**Hand-over after the visit: six-axis arm with a laser welding head**

The customer supplies builders of laser cells, who bolt the arm into their own machines. They weld steel seams without filler wire, at present on slow gantries, and want an arm that arrives with its head fitted. They expect to take 400 a year.

What they need:

- 10 kg payload at the tool flange, head included. Its centre of gravity may lie 100 mm in front of the flange and 100 mm off its axis.
- 1.5 m reach, from the base axis to the flange.
- At least 150°/s on the three main axes and 220°/s on the three wrist axes.
- Repeatability of ±0.1 mm, approaching from the same side.
- Mechanical stops on the three main axes that hold a runaway at full speed and load without damage.
- At least 50 mm free between head and work at focus. Whatever spatter soils in the beam's way must be changed by the operator without tools.
- Dry, dusty halls: IP50.
- 220 V supply, 5.7 kW at most. The control cabinet stands apart.
- 200 kg at most, for the builders' hoists.

What it must fit:

- Plinths with four M16 anchors on a 320 mm square.
- A tool flange to ISO 9409-1-50-4-M6, because some builders will change the head.
- A 10 mm laser fibre with a QBH connector and three 8 mm hoses for water and air, all rising from the floor behind the arm.

Works cost should stay below €12,000, without cabinet, laser source and chiller.

Our trade is machining and assembling robot arms. No single tool or die may cost more than €20,000, and our deburring tumbler takes nothing longer than 300 mm.

The designer's answer:

## What full reach asks of the joints

The links are 170 mm forward to the shoulder, 650 mm to the elbow, 638 mm to the wrist (634.4 along and 70 up) and 117 mm to the flange. That is 1,575 mm stretched out. The elbow must then stand 83.7° up, and its range is 85°.

The worst static case is the stretched arm with the wrist bent until the payload's centre, √(217² + 100²) = 239 mm from J5, lies in line with it. I estimate the groups with their drives at 21 kg (upper arm), 14 kg (elbow), 7 kg (forearm) and 3 kg (wrist).

- J2: 98.1 N × 1.527 m + 9.81 × 26.6 kg m of links = 411 N m.
- J3: 98.1 × 0.877 + 9.81 × 5.7 = 142 N m.
- J1 lifts nothing. Bringing about 61 kg m² to 150°/s in 0.5 s takes 320 N m.
- J4 and J5: 98.1 × √(0.217² + 0.1²) = 23 N m from the payload.
- J6: 98.1 × 0.1 = 10 N m.

## Leaving the joints open for cables

| Choice | Taken | Set aside |
|---|---|---|
| J1 drive | Motor 53 mm beside the axis, hollow reducer | Motor on the axis: it fills the bore that twelve motor and encoder leads need |
| J4 drive | Motor 64 mm above the axis, belt | Motor on the axis: it blocks the forearm's harness |
| J5 drive | Motor 123 mm behind the axis, belt | Motor on the axis: the reducer's cap ends 70 mm from the middle, so a 100 mm motor reaches 170 mm; the covered fork reaches 93 mm |
| Links above J2 | Aluminium castings | Iron: 2.7 times the density, while 12 kg more at the elbow would use up J2's margin |
| Making the links | Sand casting | Die casting: a die for an 820 mm arm breaks the tooling limit. Welded boxes: too much labour for a €12,000 arm |
| Focusing optic | Copper mirror, water behind it | Lens: it can be cooled only at its edge |

## Six bought servos and six reducers

Every motor is rated at 3,000 rpm, and the axis speeds below stay at or under what that gives. Each has a brake and an absolute encoder. J1 to J3 use cycloidal reducers, J4 to J6 strain wave units. Each reducer carries its link on its own main bearing. J5's wrist also runs on a ball bearing, on a trunnion in the opposite cheek.

| Axis | Motor | Ratio | Needs | Drive, rated | Reducer, rated | Speed |
|---|---|---|---|---|---|---|
| J1 | 1.8 kW | 91.2 | 320 N m | 437 | 980 | 190°/s |
| J2 | 1.8 kW | 101 | 411 | 485 | 784 | 173 |
| J3 | 1 kW | 81 | 142 | 207 | 412 | 222 |
| J4 | 400 W | 71 | 23 | 39 | 39 | 250 |
| J5 | 200 W | 66.7 | 23 | 32.8 | 33 | 270 |
| J6 | 200 W | 50 | 10 | 21 | 21 | 336 |

J1's ratio is 35.75 × 51/20, because its motor rides on the turret. The forearm is thinnest at its neck, about Ø60 outside and Ø48 inside. The payload bends it there with 98.1 N × 453 mm, which gives less than 4 MPa. Casting walls and stiffness set this section, not strength.

## Stops that outlast a runaway

Polyurethane blocks on steel plates take the energy. They lie flat on lugs, so their small screws only keep them in place.

J1's stop blocks are 42CrMo4, let 16 mm into base and turret. An estimated 46 kN on the foot's end, which is flat for 30 × 16 mm between its corner radii, gives 96 MPa. The pocket takes this thrust; the screws only keep the foot from tipping. J2's ledge and corbel are cast onto the turret. That makes the turret ductile iron, since grey iron could crack at their roots.

J3's downward range ends at 65°. Its buffer is touched at about 67° and has given two thirds of its length at 75°, where J5 is 238 mm from J2. The wrist cover and the shoulder's longest point, its zero pointer, need 56 + 156 = 212 mm. Even with the buffer pressed down to its steel plate, at 77°, 216 mm remain. With a range of 75° the stroke would end at 84° and 138 mm, and the cover would strike the shoulder's drum at 56 + 117 = 173 mm.

This stop can't guard the turret's table, the base and the plinth. At 75°, with the upper arm upright and the wrist straight, the head's shield is 41 mm in front of J2 and 190 mm below it. The table reaches 204 - 170 = 34 mm in front of J2, and lies 172 to 198 mm below it. With the upper arm a few degrees further forward, the head strikes the table before the stroke ends; lower still, the load or the wrist can strike base or plinth. A load that J5 bends inward can also strike the shoulder, as its centre is 117 + 100 = 217 mm from J5. The controller must bar J3 from all these poses, but that doesn't hold a runaway. So this stays open: J2 and J3 need shorter ranges, with their stops moved to match, and the customer must be asked whether he agrees. A further stop on J3 that follows J2's angle could spare table, base and plinth, but not the shoulder from a load that J5 bends inward.

## A head that is cooled and quick to clean

A lens of 100 mm focal length makes the beam parallel. A flat mirror folds it, and a parabolic mirror focuses it at 200 mm, so the spot is twice the fibre's core. Water runs through both mirrors and their block.

A Ø30 × 2 mm window closes the optics. It lies in a drawer held by two thumb screws. An air knife and a copper shield stand below it.

## Pieces and how they are made

| Pieces | Material | Process, and what it asks |
|---|---|---|
| Base | Cast iron | Sand-cast round one core; 2.5 mm stock under the foot and on top |
| Turret | Ductile iron | Sand-cast, bored for two motors and two reducers |
| Upper arm, elbow, forearm, wrist body | A356 | Cored sand castings, 1° draft on most drawn walls; the arm's general wall is 7 mm |
| Elbow cover, rear lid, wrist covers | ABS | Moulded, 2.5 mm walls; one tool makes both wrist covers |
| J1 gear and pinion | 16MnCr5 | Turned, hobbed, hardened, ground on the bearing seats |
| Tool flange, trunnion, J3 stops, lifting bar | C45 | Turned or milled |
| Head blocks, J6 plate, ring, adapter | 6061-T6 | Milled or turned; plate, ring and adapter anodised |
| Motor plates, cable brackets, hose bar | S235 | Laser-cut, some bent; the hose bar is 300 mm long once bent, to fit the tumbler |
| Hose rod, zero mark | Stainless 304 | Laser-cut; the rod is bent and welded into its foot |
| Shield | Copper | Laser-cut, two lips bent up |
| Cable sleeves | Acetal | Turned |
| J5 cable guide | PA12 | Printed, as its half-tube and tie slots would need a costly mould |

Motors, reducers, belts, bearings, seals, optics and connectors are bought.

## Leads that twist and hoses that must not

The arm's leads rise through a 36 mm sleeve in J1. Below it they lie in an open turn that winds and unwinds; from the clamp in the base to the sleeve's top they are 470 mm long. Four end at the two large motors, and a conduit takes the other eight along the upper arm. The forearm has its own harness, with 450 mm between clamps to take J4's twist. J6's leads make an open turn round J5.

Fibre and hoses stay outside, tied to a rod on the elbow. The hoses are also tied to a bar on the head, with 492 mm between bar and rod and no service loop. With them fitted, the controller must hold J5 between 0 and +45°, J4 within ±60° and the head's roll within ±30°.

## Building it up from the floor

The J1 reducer goes on the base, then the turret, its motors, the upper arm and the elbow, which is built aside. J4, forearm, wrist and J6 follow. The harnesses are drawn in before J5's motor closes their way. The head, the lifting bar, the hose rod and the hoses come last.

Pilots centre the links and pins clock them, so a link that was taken off goes back at the same angle. The arm is lifted by one M10 eye, in a steel bar on the elbow's rear pads, before the fibre and the floor hoses are on. Eyes in the foot would pull from below the arm's centre of gravity, and it could tip over on the hoist. With J2 and J3 at 9° and the other axes at zero, the eye is by estimate straight above that centre and about 800 mm higher. The hanging base and turret then load J2 with about 155 N m, and its brake holds 10 × 101 = 1,010 N m. The eye is rated for 230 kg and comes out once the arm stands. The first lift must show that the arm hangs level.

## Check against the brief

| Target | Verdict |
|---|---|
| 10 kg, offset 100 and 100 mm | Met at rest; J2 is closest, 411 of 485 N m. Speeding up draws on its peak of 1,450 N m. The fitted head takes under 5 kg of the 10, even reckoned solid |
| 1.5 m reach | Met, 1,575 mm |
| 150 and 220°/s | Met; lowest are 173 (J2) and 250°/s (J4) |
| ±0.1 mm | To be tested |
| Stops without damage | J1, J2 and J3 to be tested. J3's downward stroke ends with J5 238 mm from J2, and the wrist clears the shoulder from 212 mm. **Missed in part on J3 downward**: with the upper arm forward of upright, head, load or wrist can strike the turret's table, base or plinth before this stop has held them, and a load that J5 bends inward can strike the shoulder |
| 50 mm free | Met, 65 mm below the shield's screw heads |
| Change without tools | Met, window drawer |
| IP50 | To be tested; the elbow cover, rear lid and connector plate have no gaskets in the model and should get them first |
| 220 V, 5.7 kW | Not shown: motor ratings add up to 5.4 kW at the shafts, which at 90% efficiency draws 6.0 kW. The hardest cycle must be worked out and tested, and the cabinet must cap the draw at 5.7 kW |
| 200 kg | Met; specified at 167 kg, the sum of the pieces. The first arm must be weighed |
| Anchors, flange, fibre, hoses | Met: Ø18 holes on 320 mm, standard flange face, QBH receiver, ties and unions for 8 mm hose |
| €12,000 | Not costed; bought units, castings and labour must be priced before release. Sand castings, standard servos and a shared cover tool serve it |
| Tool limit, tumbler | Tools not costed; each mould and pattern needs a quote. Tumbler met at 300 mm if hose bar and rod are deburred after bending, as their flat blanks are about 390 mm; base, turret, upper arm and forearm are too long for it and must be deburred by hand |

Besides the open points above, three weak spots remain:

- The hoses cost much of the wrist's range. We must ask the customer whether his seams can do with the rest; if not, the hoses need a service loop.
- J1's gear play shows when the axis reverses: 0.12 / 38.25 / 35.75 × 1,575 = 0.14 mm at full reach. The reducer's own lost motion comes on top, 0.46 mm for each arc-minute. Precise seams should approach from one side.
- Changing J4's belt means parting the forearm's plugs. J5 and J6 then lose their count and must be zeroed again.

design.py (build123d, millimetres) builds the pieces and their assembly, and ends with product, the parts list, where each made piece names the folder of its shop programs. Its other words: bodies: what moves as one, the first standing still; joins: how the copies of a body hold; joints: a tree, each at 0 in the pose drawn; flexible: thin and springy; couples: gears, screws, belts and cables; cables: drawn only; order: each copy with the way it comes from, and how far; show: about six seconds of the product at work; stands: false if it is held, hung or bolted down; mounted: what a wall, door or bench holds; in_place: wound, tied or threaded where it sits; yearly: how many are made in a year; spec: the ratings, loads, sizes and flows of such a product; turn: leaves its place by turning; drives: what moves each axis; tools: tool points with their payload; unit: two parts of one bought reducer or screw; harnesses: wires and cables with their ends, holds and runs, cut to length; tolerances: datums, sizes and fits that matter, by piece. Part 1 of 6:

FILE: design.py
"""Six-axis arm of 10 kg payload and 1.5 m reach, with a mirror laser head."""
import functools
import math
from collections import namedtuple

from build123d import *


# ---------------------------------------------------------------- kinds of feature
# A side is the way that a face looks, a level is its coordinate, and points on it are (y, z), (x, z) or (x, y).
Holes = namedtuple("Holes", "kind side level points d depth through pitch place", defaults=(False, None, Location()))  # drill, ream, tap, spot; place: of a slanted face
Pocket = namedtuple("Pocket", "side level depth at w h r cored", defaults=(0,))  # cored: the hole that is cast in it
Facing = namedtuple("Facing", "side level at w h")  # takes the stock off a casting, down to level
LeadIn = namedtuple("LeadIn", "side level d depth at", defaults=((0, 0),))  # a cone in the mouth of a bore
Round = namedtuple("Round", "start outer inner edge", defaults=((), 0.5))  # steps (diameter, up to z), and their chamfer
Gear = namedtuple("Gear", "module teeth shift tip start end backlash")
Servo = namedtuple("Servo", "frame corner flange pilot pilot_h circle screw shaft shaft_l key key_span length")
Circle_of = namedtuple("Circle_of", "d count m start", defaults=(0,))  # a ring of screws
Dowel = namedtuple("Dowel", "d length at diamond", defaults=(True,))  # it stands half in each of two pieces; beside a pilot it only clocks them
Screws = namedtuple("Screws", "standard m length body places finish", defaults=("zinc steel",))

WAY = {"+X": Vector(1, 0, 0), "-X": Vector(-1, 0, 0), "+Y": Vector(0, 1, 0), "-Y": Vector(0, -1, 0), "+Z": Vector(0, 0, 1), "-Z": Vector(0, 0, -1)}
UP = (Align.CENTER, Align.CENTER, Align.MIN)
DOWN = (Align.CENTER, Align.CENTER, Align.MAX)
CENTRE = (0, 0)
PITCH = {2: 0.4, 3: 0.5, 4: 0.7, 5: 0.8, 6: 1.0, 8: 1.25, 10: 1.5, 12: 1.75}
CLEAR = {2: 2.4, 3: 3.4, 4: 4.5, 5: 5.5, 6: 6.6, 8: 9, 10: 11, 12: 13.5, 16: 18}  # ISO 273, medium
CAP_HEAD = {2: (3.8, 1.5), 3: (5.5, 2.5), 4: (7, 3), 5: (8.5, 4), 6: (10, 5), 8: (13, 6), 10: (16, 8), 12: (18, 10)}  # diameter, key
BUTTON_KEY = {3: 2, 4: 2.5, 5: 3}
CLINCH = {3: (4.2, 6.3, 1.5), 4: (5.4, 7.9, 2)}  # self-clinching nuts: shank, body, height
WASHERS = {6: (6.4, 12, 1.6), 10: (10.5, 20, 2)}  # ISO 7089: bore, outside, thickness
WASHER_T, LINK_WASHER_T = WASHERS[6][2], WASHERS[10][2]
TAP_ROOM = 2.5  # pitches drilled past a blind thread
KEY_ROOM = 0.3  # over a key's back
LEAD_ANGLE, LEAD, SEAL_LEAD, WIDE_LEAD = 30, 0.8, 1.5, 2.5  # lead-ins: for a pilot, a small O-ring and a large one


def polar(r, angle, at=CENTRE):
    return at[0] + r * math.cos(math.radians(angle)), at[1] + r * math.sin(math.radians(angle))


def ring(bolts, at=CENTRE):
    return [polar(bolts.d / 2, bolts.start + 360 * k / bolts.count, at) for k in range(bolts.count)]


def corners(u, v, at=CENTRE):
    """The two or four points at plus and minus u and v."""
    return sorted({(at[0] + i * u, at[1] + j * v) for i in (-1, 1) for j in (-1, 1)})


def hollow(u, v, radius):
    """The circle that hollows an outline in as far as u."""
    return u + math.copysign(radius, u), v, -radius


def spot(side, level, at=CENTRE):
    u, v = at
    return Vector({"X": (level, u, v), "Y": (u, level, v), "Z": (u, v, level)}[side[-1]])


def seat(side, level, at=CENTRE, turn=0):
    """The place of a piece whose z axis stands on that side."""
    return Plane(spot(side, level, at), x_dir=WAY["+Y" if "X" in side else "+X"], z_dir=WAY[side]).location * Rot(0, 0, turn)


def bore(side, level, depth, d, at=CENTRE, cored=0):
    return Pocket(side, level, depth, at, d, d, d / 2, cored)


def tapped(side, level, bolts, depth, at=CENTRE, through=False):
    return Holes("tap", side, level, ring(bolts, at), bolts.m, depth, through)


def cleared(side, level, bolts, depth, at=CENTRE):
    return Holes("drill", side, level, ring(bolts, at), CLEAR[bolts.m], depth, True)


def witness(side, level, at):
    """One of two dimples that face each other across a joint at its zero."""
    return Holes("drill", side, level + 0.5 * sum(WAY[side]), [at], 2, 1.5)


def doweled(side, level, dowel, at=CENTRE, through=0):
    return Holes("ream", side, level, [(at[0] + dowel.at[0], at[1] + dowel.at[1])], dowel.d, through or dowel.length / 2 + 1, bool(through))


# ---------------------------------------------------------------- axes and pose
SHOULDER_X, SHOULDER_Z = -170, 488
ARM_L, RISE, FOREARM_L, WRIST_L = 650, 70, 634.4, 117
LEAN, FOLD, ROLL = 36.5, 31, -5  # J2, J3 and J4 as they stand, from their zero marks; J2 counts backward and J3 downward
J1_RANGE, J2_RANGE, J3_RANGE, J4_RANGE, J5_RANGE, J6_RANGE = (-165, 165), (-95, 70), (-85, 65), (-180, 180), (-115, 115), (-360, 360)
BEAM_X = -70  # from the tool flange to the head's middle

FLOOR = Location()
SHOULDER = Pos(SHOULDER_X, 0, SHOULDER_Z)
ARM = SHOULDER * Rot(0, LEAN, 0)  # on J2, z along the upper arm
ELBOW = ARM * Pos(0, 0, ARM_L) * Rot(0, -FOLD, 0)  # on J3, the forearm toward -x
FOREARM = ELBOW * Pos(-FOREARM_L, 0, RISE) * Rot(ROLL, 0, 0)  # on J5; the wrist stands straight and shares it
FLANGE = FOREARM * Pos(-WRIST_L, 0, 0)
HEAD = FLANGE * Pos(BEAM_X, 0, 0)
J2_AT, J3_AT, J4_AT = (SHOULDER_X, SHOULDER_Z), (0, ARM_L), (0, RISE)

STOCK, DRAFT = 2.5, 1  # of the castings
FACE_EDGE = 0.4  # the open edges of their machined faces are broken by this, and drawn square
PLAY = 0.03  # off the diameter of a pilot
PIN_GRIP = 0.01  # on the shank of a diamond pin, m6
BEARING_GRIP = 0.012

# ---------------------------------------------------------------- motors and reducers
SERVO_110 = Servo(110, 10, 10, 95, 6, 130, 8, 19, 40, (6, 2.5), (11, 33), 150)
SERVO_80 = Servo(80, 11, 8, 70, 6, 90, 6, 19, 40, (6, 2.5), (11, 33), 146)
SERVO_60L = Servo(60, 8, 6, 50, 3, 70, 4, 14, 30, (5, 2), (5, 18), 118)
SERVO_60 = SERVO_60L._replace(shaft_l=25, length=100)
ENCODER_D, ENCODER_L = 68, 40  # the ribbed cap of the large motors
POWER_SOCKET, ENCODER_SOCKET = (80, -105), (58, -168)  # their mouths, as x and z on the motor
PLUG_D, PLUG_IN, PLUG_OUT, PLUG_DOWN = 26, 10, 48, 42
PLUG_SWINGS = [(-15, 35), (85, 40)]  # of J1's and J2's power and encoder plugs, from along the motor


def motor_bolts(servo):
    return Circle_of(servo.circle, 4, servo.screw, 45)


# Cycloidal reducers: z = 0 is the seat of the case's flange
J1_SEALS_Z, J1_PORT_Z = (-16, -5), -10.5  # a groove between two O-rings leads the grease to the case's port
J1_CASE = Round(-25, [(200 - PLAY, -18), (195.2, -14), (200 - PLAY, -12.5), (196, -8.5), (200 - PLAY, -7), (195.2, -3), (200 - PLAY, 0), (250, 22), (212, 37)],
                [(190, -17), (182, -5), (188.6, 15), (176.6, 26), (200, 37)])
J1_CASE_PORT = Holes("drill", "-Y", -100, [(0, J1_PORT_Z)], 4, 10, True)
J1_CARRIER = Round(-25, [(176 - PLAY, -4.7), (188, 14.7), (176 - PLAY, 45)], [(44.4, -23), (42.1, 25), (69.6, 45)])
J1_HUB = Round(25.3, [(69, 47), (48 - PLAY, 51)], [(43, 51)])
J1_CASE_BOLTS, J1_OUT_BOLTS = Circle_of(233, 12, 10, 15), Circle_of(156, 8, 12, 22.5)
J1_GEAR_BOLTS, J1_SLEEVE_BOLTS = Circle_of(61, 6, 4), Circle_of(54, 4, 4)
J2_CASE = Round(-26, [(186 - PLAY, -14), (181.2, -10), (186 - PLAY, 0), (222, 14)], [(160.6, -16), (172.6, 0), (160.6, 4), (182, 14)])
J2_CARRIER = Round(-24, [(160 - PLAY, -15.7), (172, -0.3), (160 - PLAY, 28)], [(34, -10), (22.6, 28)])
J2_CASE_BOLTS, J2_OUT_BOLTS = Circle_of(204, 16, 8, 11.25), Circle_of(132, 8, 10, 22.5)
J3_CASE = Round(-26, [(130 - PLAY, -14), (125.2, -10), (130 - PLAY, 0), (158, 14)], [(112.6, -8), (120.6, 2), (112.6, 5), (130, 14)])
J3_CARRIER = Round(-24, [(112 - PLAY, -7.7), (120, 1.7), (112 - PLAY, 26)], [(34, -10), (22.6, 26)])
J3_CASE_BOLTS, J3_OUT_BOLTS = Circle_of(145, 16, 6, 11.25), Circle_of(86, 8, 10, 22.5)
INPUT_GEAR = Round(8, [(32, 44), (18, 62), (22, 74)], [(19, 40), (6.6, 74)])  # z = 0 is the motor's flange
INPUT_TEETH = Gear(1, 20, 0, 22, 62, 74, 0.1)
CASE_SEAL_Z, PILOT_SEAL_Z = -12, 3  # O-rings on the pilots
J1_DOWEL, J2_DOWEL, J3_DOWEL = (Dowel(d, length, (bolts.d / 2, 0)) for d, length, bolts in ((10, 24, J1_OUT_BOLTS), (10, 24, J2_OUT_BOLTS), (8, 20, J3_OUT_BOLTS)))

# Strain wave units; J5's and J6's are the short hat type, whose flexspline is screwed to the bearing
J4_CASE = Round(-27.5, [(90 - PLAY, 0), (115, 9), (90, 18)], [(35.6, 2), (76.6, 6), (82.6, 14), (76.6, 18)])
J4_OUTPUT = Round(2.3, [(76 - PLAY, 6.3), (82, 13.7), (76 - PLAY, 21)], [(35.6, 21)])
J4_INPUT = Round(-33.5, [(42 - PLAY, -28), (35, 20)], [(29, 20)])
J4_CASE_BOLTS, J4_OUT_BOLTS, J4_IN_BOLTS = Circle_of(102, 12, 4, 15), Circle_of(57, 12, 4, 15), Circle_of(35.5, 6, 3)
J5_CASE = Round(-7, [(70 - PLAY, 0), (90, 7), (62 - PLAY, 9)], [(54.6, -3), (60.6, 3), (54.6, 9)])
J5_BEARINGS = [((8, 16, 5), -5.3), ((15, 24, 5), 9.5)]  # 688 in the output and 6802 in the cap carry J5's input shaft, on each side of the wave generator
J5_SEAL, J5_SEAL_Z, J5_GROOVE = (15, 21, 3), 15.5, (66, 70.2, 1.15)  # the shaft's lip seal, and the groove for an O-ring 66 x 1.5 under the cap
J5_OUTPUT = Round(-12, [(54 - PLAY, -2.7), (60, 2.7), (54, 8)], [(0, -6), (13.5, -5.5), (16, 0.2), (40.6, 8)])
J5_INPUT = Round(-5.3, [(8 + BEARING_GRIP / 2, -0.3), (10, 0.5), (40, 8), (17.5, 9.5), (15 + BEARING_GRIP / 2, 19.5), (10 - PLAY / 2, 37)], edge=0.3)
J5_CAP = Round(7, [(90, 10), (70, 13), (34, 19)], [(62, 9.5), (24, 14.5), (J5_SEAL[1], 19)], 0.3)
J5_CASE_BOLTS, J5_OUT_BOLTS, J5_KEY = Circle_of(80, 8, 4, 22.5), Circle_of(29, 8, 4, 22.5), (3, 1.2)
J5_CAP_CUTS = {"screw holes": cleared("+Z", J5_CAP.outer[0][1], J5_CASE_BOLTS, 3)}
J6_SCREW_SEAT = 12
J6_CASE = Round(-4, [(50 - PLAY, 0), (80, J6_SCREW_SEAT), (66, 19)], [(46.6, 11), (52.6, 16), (42.6, 19)])
J6_OUTPUT = Round(1.5, [(46, 11.3), (52, 15.7), (42 - PLAY, 22)], [(40.6, 10), (15, 17), (0, 22)])
J6_INPUT = Round(-5.5, [(26, 1.5), (40, 9.7)], [(14, 9.7)])
J6_CASE_BOLTS, J6_OUT_BOLTS, J6_SET_Z = Circle_of(72, 6, 4), Circle_of(22, 6, 4), -1.5
J4_DOWEL, J5_DOWEL, J6_DOWEL = Dowel(4, 12, (J4_OUT_BOLTS.d / 2, 0)), Dowel(6, 14, (21, 0)), Dowel(4, 8, polar(16.5, 210))

# ---------------------------------------------------------------- hard stops
# Block buffers of polyurethane take an overrun at full speed and load in up to two thirds of their length.
# Each lies flat on a lug, and touches a degree or two beyond the range; the faces come parallel within the stroke.
Buffer = namedtuple("Buffer", "w h length m screws")
J1_BUFFER, J2_BUFFER, J3_BUFFER = Buffer(44, 30, 26, 4, [(-12, -7), (12, 7)]), Buffer(32, 26, 36, 4, corners(9, 0)), Buffer(28, 15, 20, 3, corners(8.5, 0))
BUFFER_PLATE = 3
# J1's two blocks are alike: a foot that is let into the casting, and a wedge-shaped nose, whose x points away from the axis.
J1_STOP_R, J1_FOOT, J1_FOOT_T, J1_FOOT_SEAT, J1_FOOT_SCREWS = 172, (44, 84), 16, 6.5, corners(0, 30)
J1_NOSE_T, J1_NOSE_H, J1_NOSE_ANGLE, J1_NOSE_FILLET = 15, 35, 5.75, 3
J1_NOSE_FACES = [Pos(0, hand * J1_NOSE_T / 2, 0) * Rot(0, 0, hand * J1_NOSE_ANGLE) * seat(side, 0, (0, J1_FOOT_T + J1_NOSE_H + 0.5 - J1_BUFFER.h / 2 - 1))
                 for hand, side in ((1, "+Y"), (-1, "-Y"))]


def buffer_threads(buffer, faces):
    return [Holes("tap", "+Z", 0, buffer.screws, buffer.m, 8, place=face) for face in faces]


def foot_cuts(side, level, x):
    floor = level - sum(WAY[side]) * J1_FOOT_T
    return {"stop block pocket": Pocket(side, level, J1_FOOT_T, (x, 0), J1_FOOT[0] + 0.1, J1_FOOT[1] + 0.1, 6.5),
            "stop block threads": Holes("tap", side, floor, [(x, y) for _, y in J1_FOOT_SCREWS], 10, 21)}


# ---------------------------------------------------------------- base
FOOT, FOOT_T, FOOT_R, ANCHORS = 380, 22, 35, 160
BASE_TOP, BASE_R0, BASE_R1, BASE_WALL, BASE_RING = 251, 148, 131, 9, 33
BOX_X, BOX_W, BOX_TOP = 173, 184, 196  # the connector box
WINDOW_W, WINDOW_H, WINDOW_Z = 142, 136, 108
PANEL_W, PANEL_H, PANEL_T = 172, 164, 4
PANEL_SCREWS = corners(79, 62, (0, WINDOW_Z))
J1_LUG_X, J1_LUG_W, J1_LUG_Z = (104, 202), 120, 207  # carries J1's fixed stop, and overhangs the box
J1_ZERO_PIN = (138, 25)  # a pin through the turret drops into this hole at J1's zero
DRAIN_Y, DRAIN_AT = -132.5, (0, BASE_TOP + J1_PORT_Z)  # J1's grease goes in here, under the reducer's gears, and out under the motor
DRAIN_CUTS = [Holes("tap", "-Y", DRAIN_Y, [DRAIN_AT], 10, 14), Holes("drill", "-Y", DRAIN_Y + 17, [DRAIN_AT], 4, 16, True)]
BOND_AT = (115, 170)  # the screw for the plant's earth lead
BASE_CUTS = {
    "underside": Facing("-Z", 0, CENTRE, FOOT, FOOT),
    "anchor holes": Holes("drill", "-Z", 0, corners(ANCHORS, ANCHORS), CLEAR[16], FOOT_T, True),
    "dowel holes": Holes("ream", "-Z", 0, corners(0, ANCHORS + 12), 10, FOOT_T, True),
    "bonding thread": Holes("tap", "-Z", 0, [BOND_AT], 6, FOOT_T, True),
    "reducer face": bore("+Z", BASE_TOP + STOCK, STOCK, 254, cored=190),
    "reducer seat": bore("+Z", BASE_TOP, BASE_RING + 1, 200, cored=194),
    "reducer lead-in": LeadIn("+Z", BASE_TOP, 200, WIDE_LEAD),
    "reducer threads": tapped("+Z", BASE_TOP, J1_CASE_BOLTS, 21),
    "stop face": Pocket("+Z", BASE_TOP + STOCK, STOCK, (sum(J1_LUG_X) / 2 - 4, 0), J1_LUG_X[1] - J1_LUG_X[0] + 20, J1_LUG_W + 16, 11),
    **foot_cuts("+Z", BASE_TOP, J1_STOP_R),
    "zero pin hole": Holes("ream", "+Z", BASE_TOP, [J1_ZERO_PIN], 6, 12),
    "anchor spot faces": Holes("spot", "+Z", FOOT_T, corners(ANCHORS, ANCHORS), 34, 1.5),
    "bonding spot face": Holes("spot", "+Z", FOOT_T, [BOND_AT], 20, 1.5),
    "panel face": Pocket("+X", BOX_X + 6, 6, (0, WINDOW_Z + 7), BOX_W + 24, 182, 11, WINDOW_W - 8),
    "panel threads": Holes("tap", "+X", BOX_X, PANEL_SCREWS, 4, 10),
}
SOCKET_Z, SOCKET_HOLE, SOCKET_BACK = 86, (108, 34), 12  # heavy-duty housing, size 24B
SOCKET_SCREWS = corners(65, 16, (0, SOCKET_Z))
ENCODER_MODULE_Y = 36  # the encoders have a screened module at one end of the insert
BOARD_W, BOARD_H, BOARD_T, BOARD_Z, STANDOFF_L = 104, 56, 1.6, 142, 10
BOARD_HOLES = corners(47, 23)
BOARD_SCREWS = [(y, BOARD_Z + z) for y, z in BOARD_HOLES]
SHELF_T, SHELF_W, SHELF_L, SHELF_LEG, SHELF_Z = 2, 110, 150, 20, 44
SHELF_SCREWS = corners(30, 0, (0, SHELF_Z + 13))
CLAMP_BORE, CLAMP_H, CLAMP_W, CLAMP_SPAN, CLAMP_FOOT = 22.6, 18, 18, 22, 6  # clamp for conduit NW 17
SMALL_BORE, SMALL_H, SMALL_W, SMALL_SPAN, SMALL_FOOT = 7, 6, 10, 11, 3  # clamp for the forearm's harness
BASE_CLAMP_X, BASE_CLAMP_BORE, EARTH_AT, EYE_T = 38, 18.5, (145, 20), 0.8
CELL_D, CELL_L, CELL_AT = 14.5, 50, corners(0, 44, (105, 0))

# ---------------------------------------------------------------- turret
TABLE_R, TABLE_Z0, TABLE_Z1, HUB_R, HUB_TOP = 162, 290, 316, 92, 329
CARRIER_Z = BASE_TOP + J1_CARRIER.outer[-1][1]
J1_WHEEL = Gear(1.5, 51, 0, 79.5, 0, 12, 0.06)
J1_PINION = Gear(1.5, 20, 0, 33, 108, 123, 0.06)
J1_MOTOR_AT = (0, -J1_WHEEL.module * (J1_WHEEL.teeth + J1_PINION.teeth) / 2)
J1_MOTOR_Z, PEDESTAL, PEDESTAL_ROOM, NICHE_R, NICHE_FLOOR, NICHE_Z = 410, 116, 91, 26, 336, 364
J1_PINION = J1_PINION._replace(start=J1_MOTOR_Z - CARRIER_Z - 16, end=J1_MOTOR_Z - CARRIER_Z - 1)
J1_BEARING, J1_BEARING_Z, PEDESTAL_FLOOR, NICHE_AT = (35, 47, 7), 332, 342.5, (0, 5)  # 6807, beside the pinion's teeth
GEAR_Z = BASE_TOP + J1_HUB.outer[0][1]
GEAR_BEARING, GEAR_BEARING_Z = (50, 65, 7), 315.5  # 6810, the centre gear's outer bearing
GEAR_BEARING_TOP = GEAR_BEARING_Z + GEAR_BEARING[2] + 0.5
J2_MOTOR_Y, DRUM_Y0, DRUM_Y1, DRUM_R, STEP_R = 58, 68, 114, 117, 87
WEB_Y0, WEB_Y1 = 74, 100  # the upright under the drum, and the lugs
UPRIGHT = [(*J2_AT, DRUM_R - 5), (-192, 392, 78), (-186, 318, 20), (-70, 318, 20)]
LOBES = [(-176, 78, 34), (-186, -44, 18)]  # the table reaches under the upright, and over J1's stop block
STOP_BOSS_TOP = 335
REAR_LUG = [(SHOULDER_X + u, SHOULDER_Z + v, r) for u, v, r in ((136, -4, 20), (134, 58, 4), (85, 58, 4), (95, -34, 4))]
POINTER = [(SHOULDER_X + u, SHOULDER_Z + v, r) for u, v, r in ((16, 108, 3), (0, 152, 4), (-16, 108, 3))]
ZERO_PIN_R = 132
# On the back of the upright, a ledge carries the buffer that the arm's boss meets, and a corbel the one on which its flank lands
LEDGE_LEAN, LEDGE_X, LEDGE_T, LEDGE_R, LEDGE_Y = 75, 55, 30, 133, 135
CORBEL_AT, CORBEL_TOP, CORBEL_Y = (SHOULDER_X - 75, 160), 353, 176
CORBEL = [(-259, CORBEL_TOP - 4, 4), (-257, 338, 4), (-208, 304, 6), (-196, CORBEL_TOP - 4, 4)]
CORBEL_WEB = (170, 62, 10, (-125, 124))  # ties it to the table
J2_BUFFERS = [SHOULDER * Rot(0, LEDGE_LEAN, 0) * seat("-X", LEDGE_X, (LEDGE_Y - J2_BUFFER.h / 2, LEDGE_R), 90), seat("+Z", CORBEL_TOP, CORBEL_AT)]
J2_BUFFER_THREADS = buffer_threads(J2_BUFFER, J2_BUFFERS)
TURRET_CLAMP_AT, TABLE_CLAMP_AT, TURRET_CLAMP_Z = (20, 101), (8, 44), 362
TURRET_CLAMP_THREADS = Holes("tap", "+Z", TURRET_CLAMP_Z, [p for at in (TURRET_CLAMP_AT, TABLE_CLAMP_AT) for p in corners(CLAMP_SPAN, 0, at)], 5, 12)
J2_FILL_AT, LUG_PAD_AT, LUG_TOP = (SHOULDER_X, SHOULDER_Z + 76), (SHOULDER_X + 122, 91), SHOULDER_Z + 62
J1_OUTLET = (0, 390)  # for grease
J1_BOLT_SEAT = PEDESTAL_FLOOR - STOCK  # on bosses, above the pinion's bearing
FRONT_RIB = {TABLE_Z1 - 5: [(-190, 82, 10), (-128, -66, 10)], 372: [(-190, 82, 7), (-183.8, 67.2, 7)]}  # it sweeps from the upright along the table
REAR_RIB, LUG_T = [(-70, 312, 5), (104, 312, 5), (98, 322, 5), (-70, 362, 5)], 18
TURRET_CUTS = {
    "underside": Facing("-Z", TABLE_Z0, (-24, 0), 2 * TABLE_R + 52, 2 * TABLE_R),
    "carrier seat": bore("-Z", TABLE_Z0, CARRIER_Z - TABLE_Z0, 176),
    "carrier lead-in": LeadIn("-Z", TABLE_Z0, 176, LEAD),
    "carrier dowel hole": doweled("-Z", CARRIER_Z, J1_DOWEL),
    "centre gear room": bore("-Z", CARRIER_Z, GEAR_BEARING_Z - CARRIER_Z, 84),
    "gear bearing seat": bore("-Z", GEAR_BEARING_Z, GEAR_BEARING_TOP - GEAR_BEARING_Z, GEAR_BEARING[1]),
    "gear bearing lead-in": LeadIn("-Z", GEAR_BEARING_Z, GEAR_BEARING[1], LEAD),
    "gear bearing relief": bore("-Z", GEAR_BEARING_TOP, 1.5, GEAR_BEARING[0] + 8),
    "sleeve bore": bore("-Z", GEAR_BEARING_TOP + 1.5, NICHE_FLOOR - GEAR_BEARING_TOP - 0.5, 42.2),
    "sleeve lead-in": LeadIn("-Z", GEAR_BEARING_TOP + 1.5, 42.2, SEAL_LEAD),
    "pinion room": bore("-Z", CARRIER_Z, J1_BEARING_Z - CARRIER_Z, J1_PINION.tip + 2, J1_MOTOR_AT),
    "carrier bolt holes": cleared("-Z", CARRIER_Z, J1_OUT_BOLTS, PEDESTAL_FLOOR - CARRIER_Z),
    **foot_cuts("-Z", TABLE_Z0, -J1_STOP_R),
    "J1 zero pin hole": Holes("ream", "-Z", TABLE_Z0, [J1_ZERO_PIN], 6, TABLE_Z1 - TABLE_Z0, True),
    "J1 motor face": Pocket("+Z", J1_MOTOR_Z + STOCK, STOCK, J1_MOTOR_AT, PEDESTAL + 2, PEDESTAL + 2, 11, PEDESTAL_ROOM - 4),
    "J1 motor seat": bore("+Z", J1_MOTOR_Z, 8, SERVO_110.pilot, J1_MOTOR_AT, PEDESTAL_ROOM),
    "J1 motor lead-in": LeadIn("+Z", J1_MOTOR_Z, SERVO_110.pilot, SEAL_LEAD, J1_MOTOR_AT),
    "pinion bearing seat": bore("+Z", PEDESTAL_FLOOR, PEDESTAL_FLOOR - J1_BEARING_Z + 1.5, J1_BEARING[1], J1_MOTOR_AT),
    "pinion bearing lead-in": LeadIn("+Z", PEDESTAL_FLOOR, J1_BEARING[1], LEAD, J1_MOTOR_AT),
    "J1 motor threads": tapped("+Z", J1_MOTOR_Z, motor_bolts(SERVO_110), 17, J1_MOTOR_AT),
    "carrier bolt seats": Holes("spot", "+Z", PEDESTAL_FLOOR, ring(J1_OUT_BOLTS), 19, PEDESTAL_FLOOR - J1_BOLT_SEAT),
    "pad thread": Holes("tap", "+Z", LUG_TOP, [LUG_PAD_AT], 6, 12),
    "J2 reducer face": bore("+Y", DRUM_Y1 + STOCK, STOCK, 2 * DRUM_R + 4, J2_AT, 176),
    "J2 reducer seat": bore("+Y", DRUM_Y1, 27, 186, J2_AT, 180),
    "J2 reducer lead-in": LeadIn("+Y", DRUM_Y1, 186, WIDE_LEAD, J2_AT),
    "J2 motor seat": bore("+Y", J2_MOTOR_Y + 15, 16 + STOCK, SERVO_110.pilot, J2_AT, 89),
    "J2 reducer threads": tapped("+Y", DRUM_Y1, J2_CASE_BOLTS, 19, J2_AT),
    "zero pin hole": Holes("ream", "+Y", WEB_Y1, [(SHOULDER_X, SHOULDER_Z + ZERO_PIN_R)], 6, 11, True),
    "clamp pad": Pocket("+Y", TURRET_CLAMP_AT[1] + 13, 26, (TURRET_CLAMP_AT[0], TURRET_CLAMP_Z + 14), 88, 28, 11),
    "J2 motor face": bore("-Y", J2_MOTOR_Y - STOCK, STOCK, 2 * STEP_R + 2, J2_AT, 86),
    "J2 motor lead-in": LeadIn("-Y", J2_MOTOR_Y, SERVO_110.pilot, SEAL_LEAD, J2_AT),
    "J2 motor threads": tapped("-Y", J2_MOTOR_Y, motor_bolts(SERVO_110), 17, J2_AT),
    "J2 grease port": Holes("tap", "-Y", J2_MOTOR_Y, [J2_FILL_AT], 10, 29, True),
    "J1 grease outlet": Holes("tap", "-Y", J1_MOTOR_AT[1] - PEDESTAL / 2 - 0.5, [J1_OUTLET], 10, 15.5, True),
}
GEAR_JOURNAL = (GEAR_BEARING_Z - GEAR_Z, GEAR_BEARING_TOP - GEAR_Z)
CENTRE_GEAR = Round(0, [(J1_WHEEL.tip, J1_WHEEL.end), (52.5, GEAR_JOURNAL[0]), (GEAR_BEARING[0] + BEARING_GRIP, GEAR_JOURNAL[1])], [(48, 4.5), (43, GEAR_JOURNAL[1])])
PINION_SEAT, PINION_KEYWAY = J1_PINION.end - 7, SERVO_110.key_span[1] + 3
JOURNAL = (J1_MOTOR_Z - J1_BEARING_Z - J1_BEARING[2], J1_MOTOR_Z - J1_BEARING_Z + 1)  # the bearing is pressed on over the teeth
PINION = Round(8, [(38, JOURNAL[0]), (J1_BEARING[0] + BEARING_GRIP, JOURNAL[1]), (25, J1_PINION.start), (J1_PINION.tip, J1_PINION.end)],
               [(19, 40), (6.6, PINION_SEAT), (11, J1_PINION.end)])
PINION_RELIEF = Holes("drill", "+X", PINION.outer[0][0] / 2, [(0, PINION_KEYWAY)], 7, 11, True)  # the keyway runs out in this cross hole
CENTRE_GEAR_CUTS = {"screw holes": cleared("+Z", J1_WHEEL.end, J1_GEAR_BOLTS, J1_WHEEL.end)}
SLEEVE_SEAL_Z, SLEEVE_L, SLEEVE_BORE = 105, 110, 36
J1_SLEEVE = Round(-4, [(64, 0), (42, SLEEVE_SEAL_Z - 1.2), (39.7, SLEEVE_SEAL_Z + 1.2), (42, SLEEVE_L)], [(SLEEVE_BORE, SLEEVE_L)], 0.3)
J1_SLEEVE_CUTS = {"screw holes": cleared("-Z", -4, J1_SLEEVE_BOLTS, 4)}
GROMMET = Round(-8, [(SLEEVE_BORE + 0.4, 0), (41, 3)], [(20, 3)], 1)  # split; it closes the sleeve round the harness

# ---------------------------------------------------------------- upper arm
ARM_HUB_R, ARM_TOP_R, ARM_EDGE, ARM_WALL = 103, 68, 10, 7
ARM_SIDE = [(0, 0, ARM_HUB_R), hollow(63, 460, 2000), (*J3_AT, ARM_TOP_R), hollow(-46, 480, 450), hollow(-51, 350, 750)]
ARM_Y0, ARM_Y1, ARM_BACK0, ARM_BACK1 = 138, 78, 192, 130  # near and far face, at J2 and J3
CRANK_NEAR, CRANK_FAR, CRANK_R = (172, 510), (110, 520), 220
BOSS_Y, BOSS = 109, [(22, 125, 4), (22, 143, 6), (12, 154, 6), (-12, 154, 6), (-22, 143, 6), (-22, 125, 4)]
BOSS_WALL, BOSS_WALL_Z, FLANK_X = 16, 172, -70  # the walls are thicker under the boss and where the flank meets its buffer
ARM_WEB0, ARM_WEB1, ARM_POCKET0, ARM_POCKET1 = ARM_Y0 + 24, ARM_Y1 + 24, 160, 112
ARM_FLARE = 2.5  # a cast chamfer on the mouths of the two pockets
ARM_CLAMPS = [(250, 178), (440, 149)]  # z and y of their pads
CORE_HOLE_Z, CORE_HOLE_Y, CORE_HOLE_D = 345, 161, 36
PIP_AT, PIP_D, PIP_H = (-25, 550), 14, 1  # the elbow's lug and its buffer pass over it
STOP_AT, STOP_W, STOP_H, STOP_T, STOP_SUNK = (17, 549), 52, 26, 22, 5  # stops J3 on its way down, before the wrist reaches the shoulder
EAR_STOP_AT, EAR_T, EAR_END = (97, ARM_L - 32), 29, 116  # a second block, on an ear behind the axis, stops it on its way up
STOP_SCREWS, STOP_Y = corners(12, 0), ARM_Y1 + STOP_SUNK
STOP_WALL = 26  # the wall under the stop block, in which its threads end blind
CARRIER_SEAL = (1.5, 37)  # depth and diameter, for an O-ring 33 x 2
ARM_CUTS = {
    "J2 carrier seat": bore("-Y", ARM_Y0 - 1, 5, 160),
    "J2 carrier lead-in": LeadIn("-Y", ARM_Y0, 160, LEAD),
    "J2 dowel hole": doweled("-Y", ARM_Y0 + 4, J2_DOWEL),
    "J2 seal recess": bore("-Y", ARM_Y0 + 4, *CARRIER_SEAL),
    "J2 bolt holes": cleared("-Y", ARM_Y0 + 4, J2_OUT_BOLTS, ARM_WEB0 - ARM_Y0 - 2),
    "J3 carrier seat": bore("-Y", ARM_Y1 - PIP_H, PIP_H + 4, 112, J3_AT),
    "J3 carrier lead-in": LeadIn("-Y", ARM_Y1, 112, LEAD, J3_AT),
    "J3 dowel hole": doweled("-Y", ARM_Y1 + 4, J3_DOWEL, J3_AT),
    "J3 seal recess": bore("-Y", ARM_Y1 + 4, *CARRIER_SEAL, J3_AT),
    "J3 bolt holes": cleared("-Y", ARM_Y1 + 4, J3_OUT_BOLTS, ARM_WEB1 - ARM_Y1 - 2, J3_AT),
    "zero pin hole": Holes("ream", "-Y", BOSS_Y, [(0, ZERO_PIN_R)], 6, 12),
    "stop block seat": Pocket("-Y", ARM_Y1 - 1, STOP_SUNK + 1, STOP_AT, STOP_W + 0.2, STOP_H + 0.2, 5.1),
    "ear block seat": Pocket("-Y", ARM_Y1 - 1, STOP_SUNK + 1, EAR_STOP_AT, STOP_H + 0.2, STOP_W + 0.2, 5.1),
    "stop block threads": Holes("tap", "-Y", STOP_Y, corners(*STOP_SCREWS[1], STOP_AT) + corners(*STOP_SCREWS[1][::-1], EAR_STOP_AT), 8, 14),
    "J2 bolt seats": Holes("spot", "+Y", ARM_WEB0 + 6, ring(J2_OUT_BOLTS), 21, 6),
    "J3 bolt seats": Holes("spot", "+Y", ARM_WEB1 + 6, ring(J3_OUT_BOLTS, J3_AT), 21, 6),
    "J2 grease outlet": Holes("tap", "+Y", ARM_WEB0 + 2, [CENTRE], 10, 23, True),
    "J3 grease port": Holes("tap", "+Y", ARM_WEB1 + 2, [J3_AT], 10, 23, True),
    "core hole face": Holes("spot", "+Y", CORE_HOLE_Y + 4, [(0, CORE_HOLE_Z)], 50, 4),
    "core hole": bore("+Y", CORE_HOLE_Y, 17, CORE_HOLE_D, (0, CORE_HOLE_Z), CORE_HOLE_D - 5),
    **{f"clamp pad {k + 1}": Pocket("+Y", y + STOCK + 1, STOCK + 1, (0, z), 80, 36, 11) for k, (z, y) in enumerate(ARM_CLAMPS)},
    **{f"clamp threads {k + 1}": Holes("tap", "+Y", y, corners(CLAMP_SPAN, 0, (0, z)), 5, 18, True) for k, (z, y) in enumerate(ARM_CLAMPS)},
}
ARM_J3_MARK = witness("+X", EAR_END, (ARM_Y1 + 8, ARM_L))

# ---------------------------------------------------------------- belts, 3 mm pitch and 8 wide
BELT_PITCH, BELT_W, BELT_BACK, BELT_LAND = 3, 8, 0.8, 0.38
BELT_TOOTH = [(0.5, 1.14), (0.92, 0)]  # half a tooth: along the belt, below the land
Belt = namedtuple("Belt", "teeth driven driver centres")
J4_BELT, J5_BELT = Belt(89, 54, 38, 64.04), Belt(117, 40, 30, 122.91)
PULLEY_HUB, PULLEY_FLANGE, PULLEY_FACE = 9, 1.2, 9.4
PULLEY_MIDDLE = PULLEY_HUB + PULLEY_FLANGE + PULLEY_FACE / 2


Grooves = namedtuple("Grooves", "teeth tip start end")
GROOVE_R, GROOVE_DEPTH = 1, 1.3  # the round groove of the 3M profile


def belt_teeth(count, start, end):
    return Grooves(count, round(count * BELT_PITCH / math.pi - 2 * BELT_LAND, 2), start, end)


J4_TEETH, J5_TEETH = belt_teeth(J4_BELT.driven, 3.5, 14.5), belt_teeth(J5_BELT.driven, 0, 11)
J4_PULLEY = Round(0, [(46, J4_TEETH.start), (J4_TEETH.tip, J4_TEETH.end)], [(42, 4.5), (29, J4_TEETH.end)], 0.3)
J4_PULLEY_CUTS = {"screw holes": cleared("+Z", J4_TEETH.end, J4_IN_BOLTS, 10)}
J5_PULLEY, J5_SET_Z = Round(0, [(J5_TEETH.tip, J5_TEETH.end), (24, 18)], [(10, 18)], 0.3), 14.5
J5_PULLEY_CUTS = {"set screw thread": Holes("tap", "+X", 12, [(0, J5_SET_Z)], 4, 7.5, True)}
J4_PLATE_T, J5_PLATE_T = 6, 4  # the motor plates

# ---------------------------------------------------------------- elbow
ELBOW_W, ELBOW_TOP, ELBOW_FRONT, ELBOW_REAR, ELBOW_R, ELBOW_WALL = 106, 174, -146, 3, 15, 6
STEP_W, STEP_TOP, STEP_X = 94, 167, -163
NOSE_X, NOSE_D = -166, 124
BARREL_R, COVER_Y, J3_MOTOR_Y, J3_CASE_Y = 81, -66, 0, 56
PEAR = [(0, 0, 78), (-5, 178, -100), (-110, 73, 27)]  # rim of the elbow cover
CHEEK, CHEEK_Y = [(0, 0, 74), (-123, 44, 24), (-116, 16, 28)], 58
CROWN, COVER_NOSE = [(0, 0, 74.5), (-5, 178, -103.5), (-84, 66, 22)], (-105, 70, 24, 64)  # its flanks slope up to the crown; the nose's centre, radius and height
COVER_H, COVER_EDGE, SHELL = 86, 16, 2.5
SHELL_CORNER, SHELL_LIP = 1.3, 1.2  # the rounds in the corners of a moulding's scallops and on their edges
COVER_SCREWS, SCALLOP_R, TAB = [polar(73, a) for a in (56, -32, -116)], 18, 4
LID_Z0, LID_H = 82, 21
LID_SCREWS = corners(47, 30, (0, 120))
J4_MOTOR_X, J4_MOTOR_Z, J4_BELT_X = -105, RISE + J4_BELT.centres, -128
J4_EAR, J4_SCREW_X = 37, STEP_X + 6.5
J4_PLATE_SCREWS = corners(J4_EAR, 0, (0, J4_MOTOR_Z))
RAILS_X, RAIL_Y, RAIL_TOP, RAIL_D = (-101, -46), 37, 179, 18  # pads for the hose rod and the lifting bar
GLAND_AT, GLAND_Y, GLAND_M = (-68, 84), 59, 25
# Two lugs on the far cheek carry J3's buffers: the way to the arm's block as the faces come parallel, and the level and radius of their faces
J3_LUGS, J3_LUG_T, J3_LUG_Y = [(-105, 15, 100), (2, -10, 98)], 26, (45, 75)
J3_BUFFER_Y = J3_LUG_Y[1] - J3_BUFFER.h / 2
J3_BUFFERS = [Rot(0, angle, 0) * Pos(face, J3_LUG_Y[0], radius) * Rot(0, 0, -math.copysign(DRAFT, face)) * seat("-X" if face > 0 else "+X", 0, (J3_BUFFER_Y - J3_LUG_Y[0], 0), 90)
              for angle, face, radius in J3_LUGS]
J3_BUFFER_THREADS = buffer_threads(J3_BUFFER, J3_BUFFERS)
J3_LUG_AT = [polar(radius + 2, 90 - angle - math.degrees((face + math.copysign(J3_LUG_T / 2, face)) / radius)) for angle, face, radius in J3_LUGS]
J3_OUTLET = (22, 0)  # for grease, in the back of the barrel
REST_T, COLUMN_AT = 2.5, (-95, RISE)  # a column inside carries the rest for the plugs, and the clamp that holds the forearm's harness on J4's axis
COLUMN_Y = SMALL_H + REST_T
COLUMN_THREADS = Holes("tap", "-Y", COLUMN_Y, corners(0, SMALL_SPAN, COLUMN_AT), 4, 10)
J4_JACK_AT, J4_JACK_Z, J4_JACK_TAB = (J4_MOTOR_X - J4_PLATE_T / 2, 0), 173, 2  # the screw that hangs J4's motor and tensions its belt
MARK_AT, MARK_Y, MARK_SCREWS = (-158, RISE), -60.5, corners(0, 6.3)
ELBOW_CUTS = {
    "cover face": Facing("-Y", COVER_Y, (-29, 11), 226, 190),
    "cover threads": Holes("tap", "-Y", COVER_Y, COVER_SCREWS, 4, 10),
    "J3 motor face": bore("-Y", J3_MOTOR_Y - STOCK, STOCK, 110, cored=60),
    "J3 motor lead-in": LeadIn("-Y", J3_MOTOR_Y, SERVO_80.pilot, SEAL_LEAD),
    "zero mark seat": Pocket("-Y", MARK_Y - 2, 2, MARK_AT, 11, 19, 2.2),
    "zero mark threads": Holes("tap", "-Y", MARK_Y, corners(*MARK_SCREWS[1], MARK_AT), 2, 5),
    "J3 reducer face": bore("+Y", J3_CASE_Y + STOCK, STOCK, 2 * BARREL_R + 2, cored=120),
    "J3 reducer seat": bore("+Y", J3_CASE_Y, 27, 130, cored=124),
    "J3 reducer lead-in": LeadIn("+Y", J3_CASE_Y, 130, WIDE_LEAD),
    "J3 motor seat": bore("+Y", J3_MOTOR_Y + 15, 16, SERVO_80.pilot, cored=64),
    "J3 reducer threads": tapped("+Y", J3_CASE_Y, J3_CASE_BOLTS, 18),
    "J3 motor threads": tapped("+Y", J3_MOTOR_Y + 14, motor_bolts(SERVO_80)._replace(start=0), 14, through=True),
    "gland face": Holes("spot", "+Y", GLAND_Y + STOCK, [GLAND_AT], 46, STOCK),
    "gland thread": Holes("tap", "+Y", GLAND_Y, [GLAND_AT], GLAND_M, 12, True, 1.5),
    "J4 reducer face": bore("-X", NOSE_X - STOCK, STOCK, NOSE_D + 2, J4_AT, 80),
    "J4 reducer seat": bore("-X", NOSE_X, 32, 90, J4_AT, 84),
    "J4 reducer lead-in": LeadIn("-X", NOSE_X, 90, LEAD, J4_AT),
    "J4 reducer threads": tapped("-X", NOSE_X, J4_CASE_BOLTS, 13, J4_AT),
    "J4 plate screw seats": Holes("spot", "-X", STEP_X, J4_PLATE_SCREWS, 14, J4_SCREW_X - STEP_X),
    "J4 plate screw holes": Holes("drill", "-X", J4_SCREW_X, J4_PLATE_SCREWS, 8, 50, True),  # wide, to tension the belt
    "lid face": Pocket("+X", ELBOW_REAR + STOCK, STOCK, (0, LID_Z0 + 50), ELBOW_W + 24, 101, 11, 40),
    "lid threads": Holes("tap", "+X", ELBOW_REAR, LID_SCREWS, 4, 10),
    "J3 grease outlet": Holes("tap", "+X", BARREL_R, [J3_OUTLET], 8, 20, True),
    "J3 zero mark": witness("+X", BARREL_R - 0.9, (48, 0)),
    "J4 plate seats": Holes("spot", "+X", J4_MOTOR_X - J4_PLATE_T + STOCK, J4_PLATE_SCREWS, 19, STOCK),
    "pads": Facing("+Z", RAIL_TOP, (sum(RAILS_X) / 2, 0), 76, 96),
    "pad threads": Holes("tap", "+Z", RAIL_TOP, [(x, y) for x in RAILS_X for y in (-RAIL_Y, RAIL_Y)], 6, 11),
    "jack screw seat": Holes("spot", "+Z", RAIL_TOP, [J4_JACK_AT], 9, RAIL_TOP - J4_JACK_Z),
    "jack screw hole": Holes("drill", "+Z", J4_JACK_Z, [J4_JACK_AT], CLEAR[4], 5, True),
}
RING_X, RING_L, RING_WEB = NOSE_X - 1, 46, 28
ROOT_BOLTS, J4_SLEEVE_BOLTS = Circle_of(106, 6, 5, 30), Circle_of(36, 4, 3)
ROOT_DOWEL = Dowel(5, 12, (ROOT_BOLTS.d / 2, 0))
J4_RING = Round(0, [(NOSE_D, RING_L), (76 - PLAY, RING_L + 4)], [(117, 18), (76, 20), (26.2, RING_WEB), (66, RING_L + 4)])
J4_RING_CUTS = {
    "output screw holes": cleared("+Z", RING_WEB, J4_OUT_BOLTS, 8),
    "sleeve threads": tapped("+Z", RING_WEB, J4_SLEEVE_BOLTS, 8, through=True),
    "forearm threads": tapped("+Z", RING_L, ROOT_BOLTS, 15),
    "output dowel hole": doweled("+Z", RING_WEB, J4_DOWEL, through=8),
    "forearm dowel hole": doweled("+Z", RING_L, ROOT_DOWEL),
    "zero mark": witness("-X", -NOSE_D / 2, (0, 3.5)),  # it faces the middle tick of the elbow's scale
}
J4_SLEEVE = Round(-82, [(26, 0), (44, 3)], [(22, 3)], 0.6)

J4_SLEEVE_CUTS = {"screw holes": cleared("+Z", 3, J4_SLEEVE_BOLTS, 3)}

# ---------------------------------------------------------------- forearm and wrist
ROOT_X = FOREARM_L + RING_X - RING_L
ROOT_R, ROOT_SEAT, ROOT_RECESS, POINTER_AT = 61.5, 403, 12, (409, -14)
TUBE = [(403, ROOT_R), (384, 46), (358, 39.5), (214, 30), (196, 32), (182, 39)]  # x and radius, from the root to the fork
FORK_R0, FORK_R1, FORK_X, FORK_Y, FORK_FLOOR = 56, 50, 124, 76, 51
OVAL = [(0, 0, FORK_R0), (FORK_X, 0, FORK_R1)]
GAP_Y, CROTCH_X, HOLLOW_X, HOLLOW_Z = 44.5, 72, 132, 39
CROTCH_R = 6  # the fork's inner corners, which the wrist body nears at both ends of J5
LUG_X, LUG_Y, LUG_Z = 176, 22, 43.5  # pads for the user's gear
RIM = 4.5
OVAL_SCREWS = [(RIM - FORK_R0, 0), (FORK_X + FORK_R1 - RIM, 0), *corners(0, FORK_R0 - RIM, (2, 0)), *corners(0, FORK_R1 - RIM, (FORK_X, 0))]
J5_MOTOR_AT, J5_BELT_Y = (J5_BELT.centres, 0), 76
J5_PLATE_SLOTS = [*corners(0, 24, (-39, 0)), *corners(0, 35.5, (9, 0))]
J5_PLATE_SCREWS = [(J5_MOTOR_AT[0] + u, v) for u, v in J5_PLATE_SLOTS]
TRUNNION_BOLTS, TRUNNION_D = Circle_of(54, 4, 4, 45), 43  # the bearing passes through its seat
DECK_Y, DECK_T = -57, 2.5  # the cable bracket lies on four bosses in the near cheek
DECK_SCREWS = corners(0, 13, (50, 0)) + corners(0, 37, (137, 0))
FOREARM_CUTS = {
    "belt side face": Facing("+Y", FORK_Y, (59, 0), 234, 116),
    "belt side cover threads": Holes("tap", "+Y", FORK_Y, OVAL_SCREWS, 3, 8),
    "J5 reducer face": bore("+Y", FORK_FLOOR + STOCK, STOCK, 92, cored=60),
    "J5 reducer seat": bore("+Y", FORK_FLOOR, 9, 70, cored=64),
    "J5 reducer lead-in": LeadIn("+Y", FORK_FLOOR, 70, LEAD),
    "J5 reducer threads": tapped("+Y", FORK_FLOOR, J5_CASE_BOLTS, FORK_FLOOR - GAP_Y, through=True),
    "motor plate face": Pocket("+Y", FORK_FLOOR + STOCK, STOCK, (J5_MOTOR_AT[0] - 12.5, 0), 93, 82.4, 20, 50),
    "motor plate threads": Holes("tap", "+Y", FORK_FLOOR, J5_PLATE_SCREWS, 4, 8),
    "cable side face": Facing("-Y", -FORK_Y, (59, 0), 234, 116),
    "cable side cover threads": Holes("tap", "-Y", -FORK_Y, OVAL_SCREWS, 3, 8),
    "trunnion face": bore("-Y", -FORK_FLOOR - STOCK, STOCK, 66, cored=30),
    "trunnion seat": bore("-Y", -FORK_FLOOR, 9, TRUNNION_D, cored=37),
    "trunnion lead-in": LeadIn("-Y", -FORK_FLOOR, TRUNNION_D, LEAD),
    "trunnion threads": tapped("-Y", -FORK_FLOOR, TRUNNION_BOLTS, FORK_FLOOR - GAP_Y, through=True),
    "bracket seats": Holes("spot", "-Y", DECK_Y - 2, DECK_SCREWS, 12, 2),
    "bracket threads": Holes("tap", "-Y", DECK_Y, DECK_SCREWS, 4, 7.5),
    "root face": Facing("+X", ROOT_X, CENTRE, 2 * ROOT_R + 2, 2 * ROOT_R + 2),
    "root seat": bore("+X", ROOT_X, 5, 76, cored=66),
    "root lead-in": LeadIn("+X", ROOT_X, 76, LEAD),
    "root dowel hole": doweled("+X", ROOT_X, ROOT_DOWEL),
    "root screw holes": cleared("+X", ROOT_X, ROOT_BOLTS, 36),
}
PAD_THREADS = [Holes("tap", side, LUG_Z * sum(WAY[side]), corners(0, LUG_Y, (LUG_X, 0)), 6, 9) for side in ("+Z", "-Z")]
POINTER_THREAD = Holes("tap", "-Z", -ROOT_R, [POINTER_AT], 5, 9)
FORK_J5_MARK = witness("+Z", FORK_R0, (0, -GAP_Y - 4))
SEAT_L, SEAT_W, SEAT_STOCK = 6.5, 15, 1.5


def root_screw_seat(y, z):
    """No cutter gets past the fork along the screw, so its seat is the wall of a small pocket, milled from the side"""
    side, deep, across = ("+Y" if y > 0 else "-Y", abs(y), z) if abs(y) > abs(z) else ("+Z" if z > 0 else "-Z", abs(z), y)
    return Pocket(side, sum(WAY[side]) * ROOT_R, ROOT_R - deep + 5, (ROOT_SEAT - SEAT_L / 2, across), SEAT_L, SEAT_W, 2.6)


FOREARM_CUTS.update({f"root screw seat {k}": root_screw_seat(*at) for k, at in enumerate(ring(ROOT_BOLTS), 1)})
GASKET_T, GASKET_SQUEEZE, OVAL_COVER_H, OVAL_EDGE, NOTCH_R = 1, 0.15, 16, 8, 3.6
BEARING = (30, 42, 7)  # 6806
TRUNNION = Round(-4, [(64, 0), (TRUNNION_D - PLAY, 8), (33, 9.7), (BEARING[0] + BEARING_GRIP / 2, 17)], [(23, 17)])
TRUNNION_CUTS = {
    "screw holes": cleared("-Z", -4, TRUNNION_BOLTS, 4),
    "jacking threads": Holes("tap", "-Z", -4, corners(TRUNNION_BOLTS.d / 2, 0), 4, 4, True),
}
WRIST_X, WRIST_Y, WRIST_R, WRIST_EDGE, WRIST_ROOM = -73, 41.5, 46, 9, 63
J5_OUT_Y, J5_OUT_SEAT, BEARING_Y = FORK_FLOOR + J5_OUTPUT.start, 34.6, -34
J6_PLATE_T, J6_PLATE_SCREWS = 9, corners(25, 38)
PLATE_DOWELS = [Dowel(4, 12, (0, 37.5), diamond=False), Dowel(4, 12, (-6, -37))]  # they centre J6 on the wrist, one way round
LEAD_WAY_W, LEAD_WAY_Y = 14, -36.5  # a groove for the leads of J6's motor, as it slides in
WRIST_CUTS = {
    "reducer side face": Facing("+Y", WRIST_Y, ((WRIST_X + WRIST_R) / 2, 0), WRIST_R - WRIST_X + 4, 2 * WRIST_R + 2),
    "output seat": bore("+Y", WRIST_Y, WRIST_Y - J5_OUT_Y, 54),
    "output lead-in": LeadIn("+Y", WRIST_Y, 54, 0.5),
    "output dowel hole": doweled("+Y", J5_OUT_Y, J5_DOWEL, through=J5_OUT_Y - WRIST_ROOM / 2),
    "output screw holes": cleared("+Y", J5_OUT_Y, J5_OUT_BOLTS, J5_OUT_Y - WRIST_ROOM / 2),
    "bearing side face": Facing("-Y", -WRIST_Y, ((WRIST_X + WRIST_R) / 2, 0), WRIST_R - WRIST_X + 4, 2 * WRIST_R + 2),
    "cable bore": bore("-Y", -WRIST_Y, 10.5, 38, cored=32),
    "bearing seat": bore("-Y", -WRIST_Y, WRIST_Y + BEARING_Y, BEARING[1], cored=38),  # H7: the outer ring slides in, and floats
    "bearing lead-in": LeadIn("-Y", -WRIST_Y, BEARING[1], 0.5),
    "output screw seats": Holes("spot", "-Y", WRIST_ROOM / 2, ring(J5_OUT_BOLTS), 7.5, J5_OUT_SEAT - WRIST_ROOM / 2),
    "front face": Facing("-X", WRIST_X, CENTRE, 2 * (WRIST_Y + STOCK) + 2, 2 * WRIST_R + 2),
    "plate threads": Holes("tap", "-X", WRIST_X, J6_PLATE_SCREWS, 5, 13),
    "plate dowel holes": Holes("ream", "-X", WRIST_X, [pin.at for pin in PLATE_DOWELS], 4, 7),
}
WRIST_J5_MARK = witness("+Z", WRIST_R - 0.5, (0, -30))
J6_PLATE_SINK = 3
J6_SEAL = (1.15, 54.2)  # depth and diameter, for an O-ring 50 x 1.5 round each of the two pilots
J6_PLATE_CUTS = {
    "pilot bore": bore("+Z", J6_PLATE_T, J6_PLATE_T + 0.5, SERVO_60.pilot),
    "reducer seal recess": bore("+Z", J6_PLATE_T, *J6_SEAL, cored=SERVO_60.pilot),
    "motor seal recess": bore("-Z", 0, *J6_SEAL, cored=SERVO_60.pilot),
    "reducer threads": tapped("+Z", J6_PLATE_T, J6_CASE_BOLTS, J6_PLATE_T, through=True),
    "motor threads": tapped("+Z", J6_PLATE_T, motor_bolts(SERVO_60), J6_PLATE_T, through=True),
    "screw holes": Holes("drill", "+Z", J6_PLATE_T, J6_PLATE_SCREWS, CLEAR[5], J6_PLATE_T, True),
    "screw seats": Holes("spot", "+Z", J6_PLATE_T, J6_PLATE_SCREWS, 10, J6_PLATE_SINK),
    "dowel holes": Holes("ream", "+Z", J6_PLATE_T, [(pin.at[0], -pin.at[1]) for pin in PLATE_DOWELS], 4, J6_PLATE_T, True),
    "zero mark": witness("-Y", 1 - WRIST_R, (0, J6_PLATE_T / 2)),
}
# Tool face to ISO 9409-1-50-4-M6
TOOL_BOLTS, TOOL_PIN, TOOL_RECESS, TOOL_SINK = Circle_of(50, 4, 6), [polar(25, 45)], 6, 4
TOOL_FLANGE = Round(-14.5, [(63, 0)], [(42, -13), (10, -TOOL_RECESS), (31.5, 0)])
